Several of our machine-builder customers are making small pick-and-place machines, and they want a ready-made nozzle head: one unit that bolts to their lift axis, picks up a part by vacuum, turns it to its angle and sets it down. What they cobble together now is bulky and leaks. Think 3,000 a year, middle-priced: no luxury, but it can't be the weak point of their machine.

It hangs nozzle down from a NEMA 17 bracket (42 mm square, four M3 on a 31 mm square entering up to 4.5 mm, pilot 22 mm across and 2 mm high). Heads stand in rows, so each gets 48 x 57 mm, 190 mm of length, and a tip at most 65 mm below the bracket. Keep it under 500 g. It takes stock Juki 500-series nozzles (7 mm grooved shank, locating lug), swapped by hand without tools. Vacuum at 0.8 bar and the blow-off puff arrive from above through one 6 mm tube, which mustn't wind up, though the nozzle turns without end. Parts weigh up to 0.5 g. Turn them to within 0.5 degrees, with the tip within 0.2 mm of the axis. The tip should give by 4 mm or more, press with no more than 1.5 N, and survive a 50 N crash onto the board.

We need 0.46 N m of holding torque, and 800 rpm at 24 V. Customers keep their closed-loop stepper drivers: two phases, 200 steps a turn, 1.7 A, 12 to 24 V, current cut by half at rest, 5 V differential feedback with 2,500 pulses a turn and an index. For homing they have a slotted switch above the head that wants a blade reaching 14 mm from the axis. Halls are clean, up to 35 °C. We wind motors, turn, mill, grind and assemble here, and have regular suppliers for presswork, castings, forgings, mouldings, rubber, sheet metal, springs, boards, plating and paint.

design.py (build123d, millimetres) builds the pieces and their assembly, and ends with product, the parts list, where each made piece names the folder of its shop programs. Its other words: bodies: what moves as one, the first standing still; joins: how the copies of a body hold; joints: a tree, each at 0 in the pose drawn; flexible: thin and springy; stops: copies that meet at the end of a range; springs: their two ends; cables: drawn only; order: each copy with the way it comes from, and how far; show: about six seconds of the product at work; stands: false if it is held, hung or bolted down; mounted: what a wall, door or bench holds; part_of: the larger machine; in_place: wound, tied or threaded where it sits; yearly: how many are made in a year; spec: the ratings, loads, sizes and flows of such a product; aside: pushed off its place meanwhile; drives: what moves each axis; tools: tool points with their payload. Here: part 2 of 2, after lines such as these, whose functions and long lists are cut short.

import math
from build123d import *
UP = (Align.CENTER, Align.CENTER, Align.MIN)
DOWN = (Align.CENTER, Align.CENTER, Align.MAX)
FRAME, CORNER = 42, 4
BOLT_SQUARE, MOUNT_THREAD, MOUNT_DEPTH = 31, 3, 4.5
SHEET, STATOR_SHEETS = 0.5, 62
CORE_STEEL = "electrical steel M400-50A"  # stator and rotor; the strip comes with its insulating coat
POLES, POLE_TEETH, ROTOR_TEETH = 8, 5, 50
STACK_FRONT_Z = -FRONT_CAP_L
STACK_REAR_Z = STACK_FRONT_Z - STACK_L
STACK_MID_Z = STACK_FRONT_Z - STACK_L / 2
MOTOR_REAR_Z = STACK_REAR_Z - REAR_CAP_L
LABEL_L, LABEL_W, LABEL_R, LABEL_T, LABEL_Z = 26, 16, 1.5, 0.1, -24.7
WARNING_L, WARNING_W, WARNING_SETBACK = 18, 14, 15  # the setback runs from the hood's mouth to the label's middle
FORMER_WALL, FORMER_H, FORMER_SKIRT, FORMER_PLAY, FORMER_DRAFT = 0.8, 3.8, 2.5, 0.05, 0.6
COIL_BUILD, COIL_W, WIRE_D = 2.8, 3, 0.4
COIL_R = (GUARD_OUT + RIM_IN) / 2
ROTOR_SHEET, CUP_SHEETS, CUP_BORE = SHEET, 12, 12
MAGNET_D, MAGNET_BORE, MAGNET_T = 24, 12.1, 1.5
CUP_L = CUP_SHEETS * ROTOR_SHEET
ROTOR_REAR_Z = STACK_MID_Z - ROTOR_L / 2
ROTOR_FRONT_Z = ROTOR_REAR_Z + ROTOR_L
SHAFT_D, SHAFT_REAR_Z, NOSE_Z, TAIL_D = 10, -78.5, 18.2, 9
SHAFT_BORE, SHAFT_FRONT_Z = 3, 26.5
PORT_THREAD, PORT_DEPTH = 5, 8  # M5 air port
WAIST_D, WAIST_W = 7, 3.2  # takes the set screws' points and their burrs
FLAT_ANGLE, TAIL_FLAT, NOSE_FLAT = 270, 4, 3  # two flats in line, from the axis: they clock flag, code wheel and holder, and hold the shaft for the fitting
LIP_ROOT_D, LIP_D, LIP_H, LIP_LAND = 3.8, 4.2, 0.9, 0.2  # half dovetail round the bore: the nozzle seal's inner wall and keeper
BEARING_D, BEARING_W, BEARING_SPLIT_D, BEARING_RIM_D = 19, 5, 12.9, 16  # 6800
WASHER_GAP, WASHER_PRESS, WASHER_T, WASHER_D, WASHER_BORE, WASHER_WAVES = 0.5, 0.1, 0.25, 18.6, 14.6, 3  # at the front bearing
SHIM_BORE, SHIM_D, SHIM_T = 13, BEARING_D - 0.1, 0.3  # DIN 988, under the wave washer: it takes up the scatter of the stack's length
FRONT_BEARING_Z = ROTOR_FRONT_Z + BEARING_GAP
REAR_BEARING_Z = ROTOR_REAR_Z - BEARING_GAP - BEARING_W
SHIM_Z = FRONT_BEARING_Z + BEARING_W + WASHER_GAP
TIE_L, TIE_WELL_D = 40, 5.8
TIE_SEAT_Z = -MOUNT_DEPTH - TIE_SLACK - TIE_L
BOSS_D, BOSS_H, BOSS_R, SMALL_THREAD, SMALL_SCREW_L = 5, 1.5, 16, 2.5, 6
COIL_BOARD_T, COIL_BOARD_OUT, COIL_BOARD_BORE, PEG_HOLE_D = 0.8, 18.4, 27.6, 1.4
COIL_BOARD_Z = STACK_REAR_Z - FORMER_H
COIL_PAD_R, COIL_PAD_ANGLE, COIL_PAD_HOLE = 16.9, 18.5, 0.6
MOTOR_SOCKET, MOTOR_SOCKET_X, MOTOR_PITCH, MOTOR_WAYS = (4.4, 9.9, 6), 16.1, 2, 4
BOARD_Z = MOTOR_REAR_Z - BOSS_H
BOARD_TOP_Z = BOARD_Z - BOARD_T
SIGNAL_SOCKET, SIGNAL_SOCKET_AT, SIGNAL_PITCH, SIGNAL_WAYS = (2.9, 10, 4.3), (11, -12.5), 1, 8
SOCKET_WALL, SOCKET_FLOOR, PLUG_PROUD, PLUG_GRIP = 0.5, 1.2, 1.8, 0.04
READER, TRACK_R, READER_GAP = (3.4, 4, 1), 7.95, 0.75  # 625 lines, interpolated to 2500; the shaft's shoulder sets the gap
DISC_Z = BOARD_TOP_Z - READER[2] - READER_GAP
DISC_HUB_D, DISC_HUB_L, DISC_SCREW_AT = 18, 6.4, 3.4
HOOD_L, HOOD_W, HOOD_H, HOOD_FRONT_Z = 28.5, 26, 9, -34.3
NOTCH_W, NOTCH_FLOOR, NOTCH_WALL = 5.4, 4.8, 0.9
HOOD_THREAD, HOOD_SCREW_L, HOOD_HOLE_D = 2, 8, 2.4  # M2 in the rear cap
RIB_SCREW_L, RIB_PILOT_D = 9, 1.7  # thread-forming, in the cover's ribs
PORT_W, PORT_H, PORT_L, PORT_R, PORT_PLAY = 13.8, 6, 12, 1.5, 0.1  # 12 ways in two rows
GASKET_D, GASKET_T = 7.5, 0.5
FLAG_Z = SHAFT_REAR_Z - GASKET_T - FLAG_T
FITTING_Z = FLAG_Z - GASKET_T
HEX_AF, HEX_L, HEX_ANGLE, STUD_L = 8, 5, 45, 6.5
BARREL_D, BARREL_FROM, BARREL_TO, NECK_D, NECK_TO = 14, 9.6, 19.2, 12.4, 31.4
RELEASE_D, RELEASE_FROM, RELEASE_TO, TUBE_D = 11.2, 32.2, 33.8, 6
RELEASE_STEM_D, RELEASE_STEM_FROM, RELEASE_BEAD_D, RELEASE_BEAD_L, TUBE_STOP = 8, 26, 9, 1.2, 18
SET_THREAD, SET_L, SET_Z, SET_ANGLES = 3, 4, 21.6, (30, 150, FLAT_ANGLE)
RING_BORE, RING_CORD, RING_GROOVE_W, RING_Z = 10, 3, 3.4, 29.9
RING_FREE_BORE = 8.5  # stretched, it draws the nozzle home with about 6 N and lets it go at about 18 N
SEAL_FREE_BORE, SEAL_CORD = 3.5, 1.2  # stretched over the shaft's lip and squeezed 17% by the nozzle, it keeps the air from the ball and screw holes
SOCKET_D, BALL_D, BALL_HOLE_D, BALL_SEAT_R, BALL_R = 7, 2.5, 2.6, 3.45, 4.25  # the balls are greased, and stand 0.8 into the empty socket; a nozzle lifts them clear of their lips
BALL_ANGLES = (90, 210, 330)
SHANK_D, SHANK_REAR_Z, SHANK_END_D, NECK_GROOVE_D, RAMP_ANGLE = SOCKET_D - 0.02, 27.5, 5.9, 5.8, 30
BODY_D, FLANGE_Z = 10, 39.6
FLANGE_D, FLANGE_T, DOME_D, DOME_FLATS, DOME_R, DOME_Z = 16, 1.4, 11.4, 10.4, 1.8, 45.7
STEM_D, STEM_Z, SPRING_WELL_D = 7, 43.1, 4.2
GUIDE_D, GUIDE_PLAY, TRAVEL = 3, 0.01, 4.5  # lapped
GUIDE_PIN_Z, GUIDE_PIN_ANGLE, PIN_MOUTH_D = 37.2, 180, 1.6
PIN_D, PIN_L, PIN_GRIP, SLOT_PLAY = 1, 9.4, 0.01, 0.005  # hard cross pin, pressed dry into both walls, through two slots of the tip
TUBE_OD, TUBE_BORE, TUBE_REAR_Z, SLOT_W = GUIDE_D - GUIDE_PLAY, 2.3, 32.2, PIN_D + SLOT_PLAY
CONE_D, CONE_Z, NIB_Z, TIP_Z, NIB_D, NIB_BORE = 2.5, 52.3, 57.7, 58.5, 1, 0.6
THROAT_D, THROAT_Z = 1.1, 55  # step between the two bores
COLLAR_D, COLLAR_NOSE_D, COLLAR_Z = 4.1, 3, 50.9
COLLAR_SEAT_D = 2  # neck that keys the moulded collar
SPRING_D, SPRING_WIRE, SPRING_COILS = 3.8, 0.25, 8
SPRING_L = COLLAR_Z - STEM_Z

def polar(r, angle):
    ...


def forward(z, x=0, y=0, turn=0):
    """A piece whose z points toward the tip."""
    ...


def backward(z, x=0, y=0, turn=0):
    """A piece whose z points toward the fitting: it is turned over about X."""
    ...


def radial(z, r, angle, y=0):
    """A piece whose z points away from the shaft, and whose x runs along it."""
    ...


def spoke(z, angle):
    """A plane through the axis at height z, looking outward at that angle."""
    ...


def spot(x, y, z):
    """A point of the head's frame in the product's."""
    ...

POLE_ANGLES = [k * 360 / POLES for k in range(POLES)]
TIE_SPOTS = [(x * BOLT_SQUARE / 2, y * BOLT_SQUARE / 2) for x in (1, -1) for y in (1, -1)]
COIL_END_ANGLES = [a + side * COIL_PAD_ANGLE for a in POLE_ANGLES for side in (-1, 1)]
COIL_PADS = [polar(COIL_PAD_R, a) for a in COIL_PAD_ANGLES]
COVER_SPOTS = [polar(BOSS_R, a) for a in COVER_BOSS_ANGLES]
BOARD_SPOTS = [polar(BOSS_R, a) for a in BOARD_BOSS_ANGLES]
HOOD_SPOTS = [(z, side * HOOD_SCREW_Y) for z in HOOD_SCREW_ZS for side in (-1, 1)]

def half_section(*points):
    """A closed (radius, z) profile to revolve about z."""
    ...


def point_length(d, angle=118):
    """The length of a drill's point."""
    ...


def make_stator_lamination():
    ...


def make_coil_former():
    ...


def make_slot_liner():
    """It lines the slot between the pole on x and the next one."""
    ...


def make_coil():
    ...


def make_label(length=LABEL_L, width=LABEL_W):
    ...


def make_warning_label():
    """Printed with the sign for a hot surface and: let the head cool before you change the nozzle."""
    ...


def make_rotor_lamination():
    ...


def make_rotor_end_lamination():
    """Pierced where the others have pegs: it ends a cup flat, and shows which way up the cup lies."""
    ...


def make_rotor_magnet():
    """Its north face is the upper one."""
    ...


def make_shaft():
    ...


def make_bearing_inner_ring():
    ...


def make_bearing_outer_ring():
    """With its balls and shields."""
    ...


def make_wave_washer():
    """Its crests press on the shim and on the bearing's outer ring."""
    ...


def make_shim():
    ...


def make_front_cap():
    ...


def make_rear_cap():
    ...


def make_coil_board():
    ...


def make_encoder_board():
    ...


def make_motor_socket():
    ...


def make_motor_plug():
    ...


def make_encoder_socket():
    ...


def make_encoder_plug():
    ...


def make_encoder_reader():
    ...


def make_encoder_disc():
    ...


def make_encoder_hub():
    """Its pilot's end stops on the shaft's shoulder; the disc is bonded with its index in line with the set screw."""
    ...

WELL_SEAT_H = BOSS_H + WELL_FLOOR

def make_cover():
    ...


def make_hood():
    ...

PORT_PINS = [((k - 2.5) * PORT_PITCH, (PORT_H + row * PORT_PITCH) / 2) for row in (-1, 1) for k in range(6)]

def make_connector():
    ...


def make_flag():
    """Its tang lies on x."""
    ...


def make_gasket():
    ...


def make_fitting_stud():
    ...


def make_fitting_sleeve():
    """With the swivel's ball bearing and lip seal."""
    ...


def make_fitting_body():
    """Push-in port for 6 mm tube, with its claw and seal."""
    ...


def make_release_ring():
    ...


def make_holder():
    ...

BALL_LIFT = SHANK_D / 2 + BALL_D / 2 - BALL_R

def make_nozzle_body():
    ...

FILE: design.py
def make_nozzle_flange():
    """Moulded round the nozzle body's stem; z = 0 is its face on the body."""
    height = DOME_Z - FLANGE_Z
    with BuildPart() as flange:
        with BuildSketch(Plane.XY.offset(FLANGE_T)):
            Circle(DOME_D / 2)
        extrude(amount=height - FLANGE_T, taper=1)
        fillet(flange.edges().group_by(Axis.Z)[-1], DOME_R)
        with BuildSketch(Plane.XY.offset(FLANGE_T)):
            Rectangle(DOME_FLATS, FLANGE_D)
        extrude(amount=height, taper=1, mode=Mode.INTERSECT)
        Cylinder(FLANGE_D / 2, FLANGE_T, align=UP)
        fillet(flange.edges().filter_by(GeomType.CIRCLE).filter_by(lambda e: e.radius > DOME_D / 2 + 1).sort_by(Axis.Z)[-1], 0.3)
        Cylinder(SPRING_WELL_D / 2, height, align=UP, mode=Mode.SUBTRACT)
        add(Pos(Z=-FLANGE_Z) * make_nozzle_body(), mode=Mode.SUBTRACT)
    return flange.part


TUBE_BORE_END_Z = COLLAR_Z - 1
SLOT_ZS = (GUIDE_PIN_Z + (SLOT_W - PIN_D) / 2, GUIDE_PIN_Z + TRAVEL - (SLOT_W - PIN_D) / 2)


def make_tip():
    with BuildPart() as tip:
        revolve(half_section((TUBE_BORE / 2, TUBE_REAR_Z), (TUBE_OD / 2 - 0.15, TUBE_REAR_Z), (TUBE_OD / 2, TUBE_REAR_Z + 0.3), (TUBE_OD / 2, COLLAR_Z),
                             (COLLAR_SEAT_D / 2, COLLAR_Z), (COLLAR_SEAT_D / 2, CONE_Z), (CONE_D / 2, CONE_Z), (NIB_D / 2, NIB_Z),
                             (NIB_D / 2, TIP_Z), (NIB_BORE / 2, TIP_Z), (NIB_BORE / 2, THROAT_Z + point_length(THROAT_D - NIB_BORE)), (THROAT_D / 2, THROAT_Z),
                             (THROAT_D / 2, TUBE_BORE_END_Z + point_length(TUBE_BORE - THROAT_D)), (TUBE_BORE / 2, TUBE_BORE_END_Z)), Axis.Z)
        with BuildSketch(spoke(sum(SLOT_ZS) / 2, GUIDE_PIN_ANGLE)):
            SlotCenterToCenter(SLOT_ZS[1] - SLOT_ZS[0], SLOT_W)
        extrude(amount=TUBE_OD, both=True, mode=Mode.SUBTRACT)
    return tip.part


def make_collar():
    bore, length = COLLAR_SEAT_D / 2, CONE_Z - COLLAR_Z
    with BuildPart() as collar:
        revolve(half_section((bore, 0), (COLLAR_D / 2, 0), (COLLAR_D / 2, length / 2), (COLLAR_NOSE_D / 2, length), (bore, length)), Axis.Z)
    return collar.part


def make_tip_spring():
    """Open coils between two closed ones."""
    wire, closed = SPRING_WIRE / 2, SPRING_WIRE + 0.03
    radius, z = SPRING_D / 2 - wire, wire
    with BuildPart() as spring:
        for turns, height in ((1, closed), (SPRING_COILS, SPRING_L - SPRING_WIRE - 2 * closed), (1, closed)):
            with BuildLine():
                Helix(height / turns, height, radius, center=(0, 0, z))
            with BuildSketch(Plane.XZ):
                with Locations((radius, z)):
                    Circle(wire)
            sweep(is_frenet=True)
            z += height
    return spring.part


def make_pin():
    with BuildPart() as pin:
        Cylinder(PIN_D / 2, PIN_L, align=UP)
        chamfer(pin.edges().filter_by(GeomType.CIRCLE), PIN_D / 10)
    return pin.part


# ---- Standard parts
def make_lock_ball():
    with BuildPart() as ball:
        Sphere(BALL_D / 2)
    return ball.part


def o_ring(bore, cord):
    with BuildPart() as ring:
        Torus((bore + cord) / 2, cord / 2)
    return ring.part


def make_lock_ring():
    """As stretched into its groove."""
    return o_ring(RING_BORE, RING_CORD)


def make_nozzle_seal():
    """As stretched over the shaft's lip."""
    return o_ring(LIP_ROOT_D, SEAL_CORD)


def pan_screw(d, length, head_d, head_h):
    with BuildPart() as screw:
        Cylinder(head_d / 2, head_h, align=UP)
        fillet(screw.edges().group_by(Axis.Z)[-1], 0.5 * head_h)
        tip = 0.12 * d
        revolve(half_section((0, 0), (0, -length), (d / 2 - tip, -length), (d / 2, tip - length), (d / 2, 0)), Axis.Z)
        with Locations((0, 0, head_h)):
            Box(0.55 * head_d, 0.12 * head_d, 0.55 * head_h, align=DOWN, mode=Mode.SUBTRACT)
            Box(0.12 * head_d, 0.55 * head_d, 0.55 * head_h, align=DOWN, mode=Mode.SUBTRACT)
    return screw.part


def make_tie_screw():
    with BuildPart() as screw:
        Cylinder(5.5 / 2, MOUNT_THREAD, align=UP)
        Cylinder(MOUNT_THREAD / 2, TIE_L, align=DOWN)
        ends = screw.edges().group_by(Axis.Z)
        chamfer(ends[0] + ends[-1], 0.3)
        with BuildSketch(Plane.XY.offset(MOUNT_THREAD)):
            RegularPolygon(2.5 / 2, 6, major_radius=False)
        extrude(amount=-1.6, mode=Mode.SUBTRACT)
    return screw.part


def make_small_screw():
    return pan_screw(SMALL_THREAD, SMALL_SCREW_L, 5, 2.1)


def make_hood_screw():
    return pan_screw(HOOD_THREAD, HOOD_SCREW_L, 4, 1.6)


def make_rib_screw():
    return pan_screw(HOOD_THREAD, RIB_SCREW_L, 4, 1.6)


def make_set_screw():
    with BuildPart() as screw:
        Cylinder(SET_THREAD / 2, SET_L, align=DOWN)
        chamfer(screw.edges().filter_by(GeomType.CIRCLE), 0.35)
        with BuildSketch():
            RegularPolygon(0.75, 6, major_radius=False)
        extrude(amount=-1.2, mode=Mode.SUBTRACT)
    return screw.part


# ---- Rotor stack, from the rear: the outer cups are north, the inner two south and turned over.
# The magnets oppose each other; they are fitted unmagnetised, and the ground rotor is pulsed between opposed coils.
MAGNET_PLACES = (backward(ROTOR_REAR_Z + CUP_L + MAGNET_T), forward(STACK_MID_Z + CUP_L))
CUP_PLACES = (forward(ROTOR_REAR_Z), backward(STACK_MID_Z), backward(STACK_MID_Z + CUP_L), forward(ROTOR_FRONT_Z - CUP_L))
MOTOR_SOCKET_PLACE = backward(COIL_BOARD_Z - COIL_BOARD_T, MOTOR_SOCKET_X)
SIGNAL_SOCKET_PLACE = backward(BOARD_TOP_Z, *SIGNAL_SOCKET_AT, turn=90)
LEAD_PASS = (14.4, -6)  # where the encoder leads pass the turning hub
HOOD_PLACE = radial(HOOD_FRONT_Z, FRAME / 2, 0)
WARNING_PLACES = (radial(HOOD_FRONT_Z - WARNING_SETBACK, FRAME / 2 + HOOD_H, 0), radial(LABEL_Z, FRAME / 2, 180))  # on the hood, and on the stator's far side

if __name__ == "__main__":
    stator_lamination, rotor_lamination, magnet = make_stator_lamination(), make_rotor_lamination(), make_rotor_magnet()
    former, liner, coil, end_lamination, gasket = make_coil_former(), make_slot_liner(), make_coil(), make_rotor_end_lamination(), make_gasket()
    inner_ring, outer_ring, ball = make_bearing_inner_ring(), make_bearing_outer_ring(), make_lock_ball()
    tie_screw, small_screw, set_screw = make_tie_screw(), make_small_screw(), make_set_screw()
    hood_screw, rib_screw, warning_label = make_hood_screw(), make_rib_screw(), make_warning_label()
    assembly = Compound(children=[
        forward(STACK_FRONT_Z) * make_front_cap(),  # Front cap-1
        *[forward(STACK_FRONT_Z - (k + 1) * SHEET) * stator_lamination for k in range(STATOR_SHEETS)],  # Stator lamination
        *[forward(STACK_MID_Z, turn=a) * liner for a in POLE_ANGLES],  # Slot liner
        forward(STACK_FRONT_Z) * former,  # Coil former-1
        backward(STACK_REAR_Z) * former,  # Coil former-2
        *[forward(STACK_MID_Z, *polar(COIL_R, a), turn=a) * coil for a in POLE_ANGLES],  # Coil
        backward(COIL_BOARD_Z) * make_coil_board(),  # Coil board-1
        MOTOR_SOCKET_PLACE * make_motor_socket(),  # Motor socket-1
        MOTOR_SOCKET_PLACE * make_motor_plug(),  # Motor plug-1
        backward(STACK_REAR_Z) * make_rear_cap(),  # Rear cap-1
        *[backward(TIE_SEAT_Z, x, y) * tie_screw for x, y in TIE_SPOTS],  # Tie screw
        radial(LABEL_Z, FRAME / 2, 90) * make_label(),  # Label-1
        *[place * warning_label for place in WARNING_PLACES],  # Warning label
        forward(0) * make_shaft(),  # Shaft-1
        *[cup * Pos(Z=k * ROTOR_SHEET) * rotor_lamination for cup in CUP_PLACES for k in range(CUP_SHEETS - 1)],  # Rotor lamination
        *[cup * Pos(Z=CUP_L - ROTOR_SHEET) * end_lamination for cup in CUP_PLACES],  # Rotor end lamination
        *[place * magnet for place in MAGNET_PLACES],  # Rotor magnet
        *[forward(z) * inner_ring for z in (FRONT_BEARING_Z, REAR_BEARING_Z)],  # Bearing inner ring
        *[forward(z) * outer_ring for z in (FRONT_BEARING_Z, REAR_BEARING_Z)],  # Bearing outer ring
        forward(FRONT_BEARING_Z + BEARING_W - WASHER_PRESS) * make_wave_washer(),  # Wave washer-1
        forward(SHIM_Z) * make_shim(),  # Shim-1
        backward(BOARD_Z) * make_encoder_board(),  # Encoder board-1
        backward(BOARD_TOP_Z, -TRACK_R) * make_encoder_reader(),  # Encoder reader-1
        SIGNAL_SOCKET_PLACE * make_encoder_socket(),  # Encoder socket-1
        SIGNAL_SOCKET_PLACE * make_encoder_plug(),  # Encoder plug-1
        *[backward(BOARD_TOP_Z, x, y) * small_screw for x, y in BOARD_SPOTS],  # Small screw
        backward(DISC_Z, turn=FLAT_ANGLE) * make_encoder_hub(),  # Encoder hub-1
        backward(DISC_Z) * make_encoder_disc(),  # Encoder disc-1
        radial(DISC_Z - DISC_SCREW_AT, TAIL_FLAT + SET_L, FLAT_ANGLE) * set_screw,  # Set screw-1
        backward(MOTOR_REAR_Z) * make_cover(),  # Cover-1
        *[backward(MOTOR_REAR_Z - WELL_SEAT_H, x, y) * small_screw for x, y in COVER_SPOTS],  # Small screw
        HOOD_PLACE * make_connector(),  # Connector-1
        HOOD_PLACE * make_hood(),  # Hood-1
        *[radial(z, FRAME / 2 + NOTCH_FLOOR, 0, y) * hood_screw for z, y in HOOD_SPOTS[:2]],  # Hood screw
        *[radial(z, FRAME / 2 + NOTCH_FLOOR, 0, y) * rib_screw for z, y in HOOD_SPOTS[2:]],  # Rib screw
        *[forward(z) * gasket for z in (SHAFT_REAR_Z - GASKET_T, FITTING_Z)],  # Gasket
        forward(FLAG_Z, turn=FLAT_ANGLE) * make_flag(),  # Flag-1
        backward(FITTING_Z, turn=HEX_ANGLE) * make_fitting_stud(),  # Fitting stud-1
        backward(FITTING_Z) * make_fitting_sleeve(),  # Fitting sleeve-1
        backward(FITTING_Z) * make_fitting_body(),  # Fitting body-1
        backward(FITTING_Z) * make_release_ring(),  # Release ring-1
        forward((SHAFT_FRONT_Z + SHANK_REAR_Z) / 2) * make_nozzle_seal(),  # Nozzle seal-1
        forward(0) * make_holder(),  # Holder-1
        *[radial(SET_Z, (NOSE_FLAT if a == FLAT_ANGLE else WAIST_D / 2) + SET_L, a) * set_screw for a in SET_ANGLES],  # Set screw
        *[radial(RING_Z, BALL_R, a) * ball for a in BALL_ANGLES],  # Lock ball
        forward(RING_Z) * make_lock_ring(),  # Lock ring-1
        forward(0) * make_nozzle_body(),  # Nozzle body-1
        radial(GUIDE_PIN_Z, -PIN_L / 2, GUIDE_PIN_ANGLE) * make_pin(),  # Pin-1
        forward(FLANGE_Z) * make_nozzle_flange(),  # Nozzle flange-1
        forward(STEM_Z) * make_tip_spring(),  # Tip spring-1
        forward(0) * make_tip(),  # Tip-1
        forward(COLLAR_Z) * make_collar(),  # Collar-1
    ])


def copies(name, count):
    return [f"{name}-{k + 1}" for k in range(count)]


def made(name, material, finish):
    return {name: {"folder": name.lower().replace(" ", "_"), "material": material, "finish": finish}}


STATOR, CUP_BODIES = copies("Stator lamination", STATOR_SHEETS), copies("Rotor lamination", len(CUP_PLACES) * (CUP_SHEETS - 1))
CUPS = [[*CUP_BODIES[k * (CUP_SHEETS - 1):(k + 1) * (CUP_SHEETS - 1)], end] for k, end in enumerate(copies("Rotor end lamination", len(CUP_PLACES)))]
ROTOR = [name for cup in CUPS for name in cup]
NOZZLE = f"placement nozzle Juki 503, sprung tip {NIB_D} x {NIB_BORE}, {TRAVEL} mm stroke, 0.75 to 1.2 N"
FITTING = "rotary push-in fitting, ball bearing, 6 mm tube, M5, 1200 rpm"
BALLS = copies("Lock ball", len(BALL_ANGLES))
FRONT, REAR, SIDE = [1, 0, 0], [-1, 0, 0], [0, 1, 0]


def outward(angle):
    return [0, *polar(1, angle)]


def put(names, way, travel):
    return {"put": [names] if isinstance(names, str) else names, "from": way, "travel": travel}


# Rails, both from the host's closed-loop driver (12 to 24 V DC), through the 12-way connector in the hood:
#   phases A and B, 1.7 A at 3.06 V each: four 26 AWG leads to the motor plug, the coil board, and four coils in series a phase;
#   +5 V, 0.1 A, with its return: two 30 AWG leads to the encoder plug, for the reader and the line driver;
#   encoder A, B and Z, RS-422: six 30 AWG leads from the encoder plug to the driver's feedback input.
# The head has no brake, fan or stop button: the host's stop cuts the driver's supply, and the host's slotted switch reads the flag.
def lead(d, colour, *stations):
    return {"d": d, "finish": colour, "through": [["frame", spot(*at), [way[2], way[0], way[1]]] for at, way in stations]}


def port_pin(k):
    y, height = PORT_PINS[k]
    return FRAME / 2 + height, y, HOOD_FRONT_Z - PORT_L


def motor_lead(k, colour):
    x, y, z = port_pin(k + 1)
    top, bend = COIL_BOARD_Z - COIL_BOARD_T - MOTOR_SOCKET[2] - PLUG_PROUD, (x - MOTOR_SOCKET_X) / 2
    return lead(1, colour, ((MOTOR_SOCKET_X, y, top), (0, 0, -1)), ((x - bend, y, top - bend), (1, 0, 0)), ((x, y, top), (0, 0, 1)), ((x, y, z), (0, 0, 1)))


def encoder_lead(k, pin, colour):
    x, y, z = port_pin(pin)
    top, bend, lane = BOARD_TOP_Z - SIGNAL_SOCKET[2] - PLUG_PROUD, 2.5, (k - (SIGNAL_WAYS - 1) / 2) * SIGNAL_PITCH
    x0, y0 = SIGNAL_SOCKET_AT[0] - lane, SIGNAL_SOCKET_AT[1]
    return lead(0.6, colour, ((x0, y0, top), (0, 0, -1)), ((x0, y0 + bend, top - bend), (0, 1, 0)),
                ((LEAD_PASS[0] - 0.8 * lane, LEAD_PASS[1] + 0.3 * lane, top - bend), (0.7, 0.7, 0)), ((FRAME / 2 - 1.5, 1.35 * lane, top - bend), (1, 0, 0)),
                ((x, y, top + 2), (0, 0, 1)), ((x, y, z), (0, 0, 1)))


def coil_end(angle, pad):
    """The wire leaves its coil's flank, and goes rearward through the board."""
    start = polar(COIL_PAD_R, angle)
    return lead(WIRE_D, "copper", ((*start, STACK_REAR_Z - FORMER_WALL), (0, 0, -1)), ((*pad, COIL_BOARD_Z - COIL_BOARD_T), (0, 0, -1)))


product = {
    "name": "Pick-and-place nozzle head, NEMA 17 closed loop",
    "yearly": 3000,
    "pieces": {
        **made("Front cap", "aluminium A380", "#1b1e24 paint"),
        **made("Rear cap", "aluminium A380", "#1b1e24 paint"),
        **made("Stator lamination", CORE_STEEL, "#1b1e24 paint"),
        **made("Rotor lamination", CORE_STEEL, "steel"),
        **made("Rotor end lamination", CORE_STEEL, "steel"),
        **made("Slot liner", "PET", "white plastic"),
        **made("Coil former", "PA6-GF30", "#e6dcb4 plastic"),
        **made("Coil board", "FR4", "green"),
        **made("Encoder board", "FR4", "green"),
        **made("Label", "PET", "white plastic"),
        **made("Warning label", "PET", "yellow plastic"),
        **made("Shaft", "stainless steel 303", "stainless steel"),
        **made("Encoder hub", "aluminium 6061-T6", "aluminium"),
        **made("Cover", "PA6-GF30", "#26292d plastic"),
        **made("Hood", "PA6-GF30", "#26292d plastic"),
        **made("Flag", "steel DC01", "blackened steel"),
        **made("Holder", "brass C360", "brass"),
        "Nozzle body": {"bought": NOZZLE, "material": "stainless steel 303", "finish": "stainless steel"},
        "Nozzle flange": {"bought": NOZZLE, "material": "acetal (POM)", "finish": "#3fa548 plastic"},
        "Pin": {"bought": NOZZLE, "material": "stainless steel 420", "finish": "stainless steel"},
        "Tip spring": {"bought": NOZZLE, "material": "stainless spring steel 301", "finish": "stainless steel"},
        "Tip": {"bought": NOZZLE, "material": "stainless steel 420", "finish": "blackened steel"},
        "Collar": {"bought": NOZZLE, "material": "acetal (POM)", "finish": "#3fa548 plastic"},
        # Only the wire is bought: the maker winds the coils in place and solders their ends to the coil board
        "Coil": {"bought": "stepper motor winding, 38 turns of 0.4 mm enamelled copper wire, class B, 1.7 A", "material": "copper", "finish": "copper", "grams": 3.6},
        "Rotor magnet": {"bought": f"stepper motor rotor magnet, NdFeB N35SH ring {MAGNET_D} x {MAGNET_BORE} x {MAGNET_T}, axial, unmagnetised", "finish": "nickel", "grams": 3.8},
        "Bearing inner ring": {"bought": "BEARING 6800"},
        "Bearing outer ring": {"bought": "BEARING 6800"},
        # Its preload is more than the pull that frees a nozzle; flat, it leaves the encoder a gap of 0.5
        "Wave washer": {"bought": f"wave washer for a 19 mm bearing, {WASHER_WAVES} waves, {WASHER_T} thick, 1.0 free, 30 N at {WASHER_GAP}", "material": "spring steel", "finish": "blackened steel", "flexible": True},
        "Shim": {"bought": f"shim ring DIN 988 {SHIM_BORE} x {BEARING_D} x {SHIM_T}, thickness chosen at assembly in steps of 0.1", "material": "spring steel", "finish": "steel"},
        "Tie screw": {"bought": f"ISO4762 M3x{TIE_L}"},
        "Small screw": {"bought": f"ISO7045 M2.5x{SMALL_SCREW_L}"},
        "Hood screw": {"bought": f"ISO7045 M{HOOD_THREAD}x{HOOD_SCREW_L}"},
        "Rib screw": {"bought": f"thread-forming screw for plastics {HOOD_THREAD} x {RIB_SCREW_L}, pan head, blunt", "material": "bolt steel 23MnB4", "finish": "zinc steel",
                      "threads": [{"male": True, "d": HOOD_THREAD, "pitch": -0.8, "from": [0, 0, 0], "to": [0, 0, -RIB_SCREW_L]}]},
        "Set screw": {"bought": f"ISO4026 M3x{SET_L}", "finish": "blackened steel"},
        "Encoder reader": {"bought": "reflective optical encoder chip, 318 lines an inch, 3 channels, gap 0.5 to 1.0, 5 V, rated to 115 C", "finish": "black plastic", "grams": 0.05},
        "Encoder disc": {"bought": "reflective code disc, 625 lines and index, 20 x 12", "material": "stainless steel 304", "finish": "chrome"},
        "Motor socket": {"bought": "keyed header, 4 ways, 2.0 mm, surface mount, 3 A, rated to 125 C", "finish": "white plastic", "grams": 0.3},
        "Encoder socket": {"bought": "keyed header, 8 ways, 1.0 mm, surface mount, 1 A, rated to 125 C", "finish": "white plastic", "grams": 0.2},
        "Motor plug": {"bought": "keyed crimp plug, 4 ways, 2.0 mm, 3 A, rated to 125 C", "finish": "white plastic", "grams": 0.3},
        "Encoder plug": {"bought": "keyed crimp plug, 8 ways, 1.0 mm, 1 A, rated to 125 C", "finish": "white plastic", "grams": 0.1},
        "Connector": {"bought": "keyed latching panel connector, 12 ways in two rows, 2.0 mm, 3 A, rated to 125 C", "finish": "black plastic", "grams": 1.3},
        "Gasket": {"bought": f"sealing washer M5, 5 x {GASKET_D} x {GASKET_T}, soft aluminium", "material": "aluminium 1050-H14", "finish": "aluminium"},
        "Fitting stud": {"bought": FITTING, "material": "brass C360", "finish": "nickel", "grams": 3.5,
                         "threads": [{"male": True, "d": PORT_THREAD, "pitch": 0.8, "from": [0, 0, 0], "to": [0, 0, -STUD_L]}]},
        "Fitting sleeve": {"bought": FITTING, "material": "brass C360", "finish": "nickel", "grams": 6},
        "Fitting body": {"bought": FITTING, "material": "PBT-GF30", "finish": "#cfd1c8 plastic", "grams": 2.5},
        "Release ring": {"bought": FITTING, "material": "acetal (POM)", "finish": "#3468d8 plastic", "grams": 0.3},
        "Nozzle seal": {"bought": f"ORING {SEAL_FREE_BORE}x{SEAL_CORD}", "material": "silicone"},  # 40 Shore A: it pushes with about 2.3 N
        "Lock ring": {"bought": f"ORING {RING_FREE_BORE}x{RING_CORD}", "material": "rubber FKM", "finish": "#1c9a80 rubber"},
        "Lock ball": {"bought": f"BALL {BALL_D}"},
    },
    "bodies": {
        "frame": ["Front cap-1"],
        "spindle": ["Shaft-1", *ROTOR, *copies("Rotor magnet", 2), *copies("Bearing inner ring", 2),
                    "Encoder hub-1", "Encoder disc-1", *copies("Gasket", 2), "Flag-1", "Fitting stud-1",
                    "Nozzle seal-1", "Holder-1", *copies("Set screw", 4), *BALLS, "Lock ring-1",
                    "Nozzle body-1", "Pin-1", "Nozzle flange-1", "Tip spring-1"],
        "tip": ["Tip-1", "Collar-1"],
        "air port": ["Fitting sleeve-1", "Fitting body-1", "Release ring-1"],
    },
    "joins": [
        *[[a, b, "press"] for stack in (STATOR, *CUPS) for a, b in zip(stack, stack[1:])],
        *[[name, "Shaft-1", "press"] for name in ROTOR + copies("Bearing inner ring", 2)],
        *[[name, "Shaft-1", "glue"] for name in copies("Rotor magnet", 2)],
        ["Label-1", STATOR[STATOR_SHEETS // 2], "glue"],  # it sticks across many sheets
        ["Warning label-1", "Hood-1", "glue"],
        ["Warning label-2", STATOR[STATOR_SHEETS // 2], "glue"],
        ["Coil board-1", "Coil former-2", "glue"],
        ["Motor socket-1", "Coil board-1", "solder"],
        ["Motor plug-1", "Motor socket-1", "press"],
        ["Encoder reader-1", "Encoder board-1", "solder"],
        ["Encoder socket-1", "Encoder board-1", "solder"],
        ["Encoder plug-1", "Encoder socket-1", "press"],
        ["Encoder disc-1", "Encoder hub-1", "glue"],
        ["Pin-1", "Nozzle body-1", "press"],  # the nozzle comes assembled, with its flange and collar moulded on
        # Thread locker, since the shaft reverses and the whole head is shaken
        ["Fitting stud-1", "Shaft-1", "glue"],
        ["Set screw-1", "Encoder hub-1", "glue"],
        *[[name, "Holder-1", "glue"] for name in copies("Set screw", 4)[1:]],
        *[[name, "Front cap-1", "glue"] for name in copies("Tie screw", 4)],
        *[[name, "Rear cap-1", "glue"] for name in copies("Small screw", 4) + copies("Hood screw", 2)],
    ],
    "joints": [
        {"name": "R", "type": "hinge", "on": "frame", "moves": "spindle", "at": spot(0, 0, STACK_MID_Z), "axis": FRONT},
        {"name": "tip slide", "type": "slide", "on": "spindle", "moves": "tip", "at": spot(0, 0, FLANGE_Z), "axis": REAR, "range": [0, TRAVEL]},
        {"name": "swivel", "type": "hinge", "on": "spindle", "moves": "air port", "at": spot(0, 0, FITTING_Z - BARREL_FROM), "axis": FRONT},
    ],
    "stops": [{"joint": "tip slide", "at": end, "between": ["Tip-1", "Pin-1"]} for end in (0, TRAVEL)],
    "springs": [{"copy": "Tip spring-1", "from": ["spindle", spot(0, 0, STEM_Z)], "to": ["tip", spot(0, 0, COLLAR_Z)]}],
    # All eight coils drive the whole rotor. 0.46 N m is the holding torque; at 24 V about a third is left at 800 rpm
    "drives": [{"joint": "R", "by": ["Coil-1", "Rotor magnet-1"], "rated": 0.46, "peak": 0.46, "speed": 4800, "brake": False}],
    "tools": [{"on": "Tip-1", "at": spot(0, 0, TIP_Z), "payload_kg": 0.0005}],  # what 0.8 bar of vacuum holds on the nib, with a factor of four
    "cables": [
        *[motor_lead(k, colour) for k, colour in enumerate(("black plastic", "green plastic", "red plastic", "blue plastic"))],
        *[encoder_lead(k, pin, f"{colour} plastic") for k, (pin, colour) in enumerate(zip((0, 6, 7, 8, 9, 10, 11, 5), ("orange", "yellow", "grey", "green", "white", "blue", "black", "red")))],
        *[coil_end(angle, pad) for angle, pad in zip(COIL_END_ANGLES, COIL_PADS)],
    ],

    "order": [
        {"put": ["Front cap-1"]},
        {"group": "coil board", "steps": [{"put": ["Coil board-1"]}, put("Motor socket-1", REAR, 10)]},
        {"group": "stator", "steps": [
            {"put": STATOR[:1]}, *[put(name, REAR, 3) for name in STATOR[1:]],
            put(copies("Slot liner", POLES), REAR, 35),
            put("Coil former-1", FRONT, 10), put("Coil former-2", REAR, 10),
            {"put": copies("Coil", POLES), "in_place": "wound"},
            put("@coil board", REAR, 10)]},
        put("@stator", REAR, 15),
        *[{"group": f"cup {k + 1}", "steps": [{"put": cup[:1]}, *[put(name, way, 3) for name in cup[1:]]]} for k, (cup, way) in enumerate(zip(CUPS, (FRONT, REAR, REAR, FRONT)))],
        # The press holds the shaft by its flat; the rotor is ground and magnetised before it takes its bearings
        {"group": "rotor", "steps": [
            {"put": ["Shaft-1"]},
            *[put(name, FRONT, 70) for name in ("@cup 1", "Rotor magnet-1", "@cup 2", "@cup 3", "Rotor magnet-2", "@cup 4")],
            put(["Bearing inner ring-1", "Bearing outer ring-1"], FRONT, 40), put(["Bearing inner ring-2", "Bearing outer ring-2"], REAR, 45)]},
        # Stack, seats and rotor are gauged, and the shim is chosen to leave the wave washer 0.4 to 0.5 of room
        put("Shim-1", REAR, 50),
        put("Wave washer-1", REAR, 50),
        put("@rotor", REAR, 85),
        put("Rear cap-1", REAR, 50),
        put(copies("Tie screw", 4), REAR, 50),
        {"group": "encoder board", "steps": [{"put": ["Encoder board-1"]}, put(["Encoder reader-1", "Encoder socket-1"], REAR, 10)]},
        put("@encoder board", REAR, 35),
        put(copies("Small screw", 4)[:2], REAR, 15),
        {"group": "code wheel", "steps": [{"put": ["Encoder hub-1"]}, put("Encoder disc-1", FRONT, 5)]},
        put("@code wheel", REAR, 30),
        put("Set screw-1", outward(FLAT_ANGLE), 20),
        put(["Motor plug-1", "Encoder plug-1"], REAR, 15),
        put("Cover-1", REAR, 35),
        put(copies("Small screw", 4)[2:], REAR, 25),
        put("Connector-1", SIDE, 10),
        put("Hood-1", SIDE, 15),
        put(copies("Hood screw", 2) + copies("Rib screw", 2), SIDE, 15),
        put("Gasket-1", REAR, 5), put("Flag-1", REAR, 5), put("Gasket-2", REAR, 5),
        put(["Fitting stud-1", "Fitting sleeve-1", "Fitting body-1", "Release ring-1"], REAR, 15),
        {"group": "holder", "steps": [
            {"put": ["Holder-1"]}, *[put(name, outward(a), 10) for name, a in zip(BALLS, BALL_ANGLES)], put("Lock ring-1", FRONT, 10)]},
        put("Nozzle seal-1", FRONT, 5),
        put("@holder", FRONT, 15),
        *[put(name, outward(a), 10) for name, a in zip(copies("Set screw", 4)[1:], SET_ANGLES)],
        {**put(["Nozzle body-1", "Nozzle flange-1", "Pin-1", "Tip spring-1", "Tip-1", "Collar-1"], FRONT, 12),
         "aside": {name: [0, *polar(BALL_LIFT, a)] for name, a in zip(BALLS, BALL_ANGLES)}},
        put("Label-1", outward(90), 5),
        put("Warning label-1", SIDE, 5), put("Warning label-2", outward(180), 5),
    ],
    "show": [
        {"move": {"tip slide": TRAVEL}, "seconds": 0.6},
        {"move": {"tip slide": 0}, "seconds": 0.5},
        {"move": {"R": 180, "swivel": -180}, "seconds": 1.4},
        {"move": {"tip slide": TRAVEL}, "seconds": 0.6},
        {"move": {"tip slide": 0}, "seconds": 0.5},
        {"move": {"R": 720, "swivel": -720}, "seconds": 2.4},
    ],
    "stands": False,
    "mounted": ["Front cap-1"],
    "part_of": "pick-and-place machine",
    "spec": {
        "grams": 450,
        "size": [TIP_Z - FITTING_Z + RELEASE_TO, FRAME + HOOD_H, FRAME],
        "volts": 24,
        "mates": [["Front cap-1", "NEMA 17"]],
        # To pick, the air runs the other way, at 0.8 bar of vacuum; this is the puff that frees the part, held to 0.2 bar by the host's regulator, from the tube's end to the tip's throat
        "flows": [{"of": "air", "bar": 0.2, "in": spot(0, 0, FITTING_Z - TUBE_STOP), "out": spot(0, 0, TUBE_BORE_END_Z - 0.5), "bore": NIB_BORE}],
        "loads": [{"joint": "R", "newton_metres": 0.46}, {"on": "Tip-1", "newtons": 50, "way": REAR}],  # stall, and a crash onto the board
    },
}
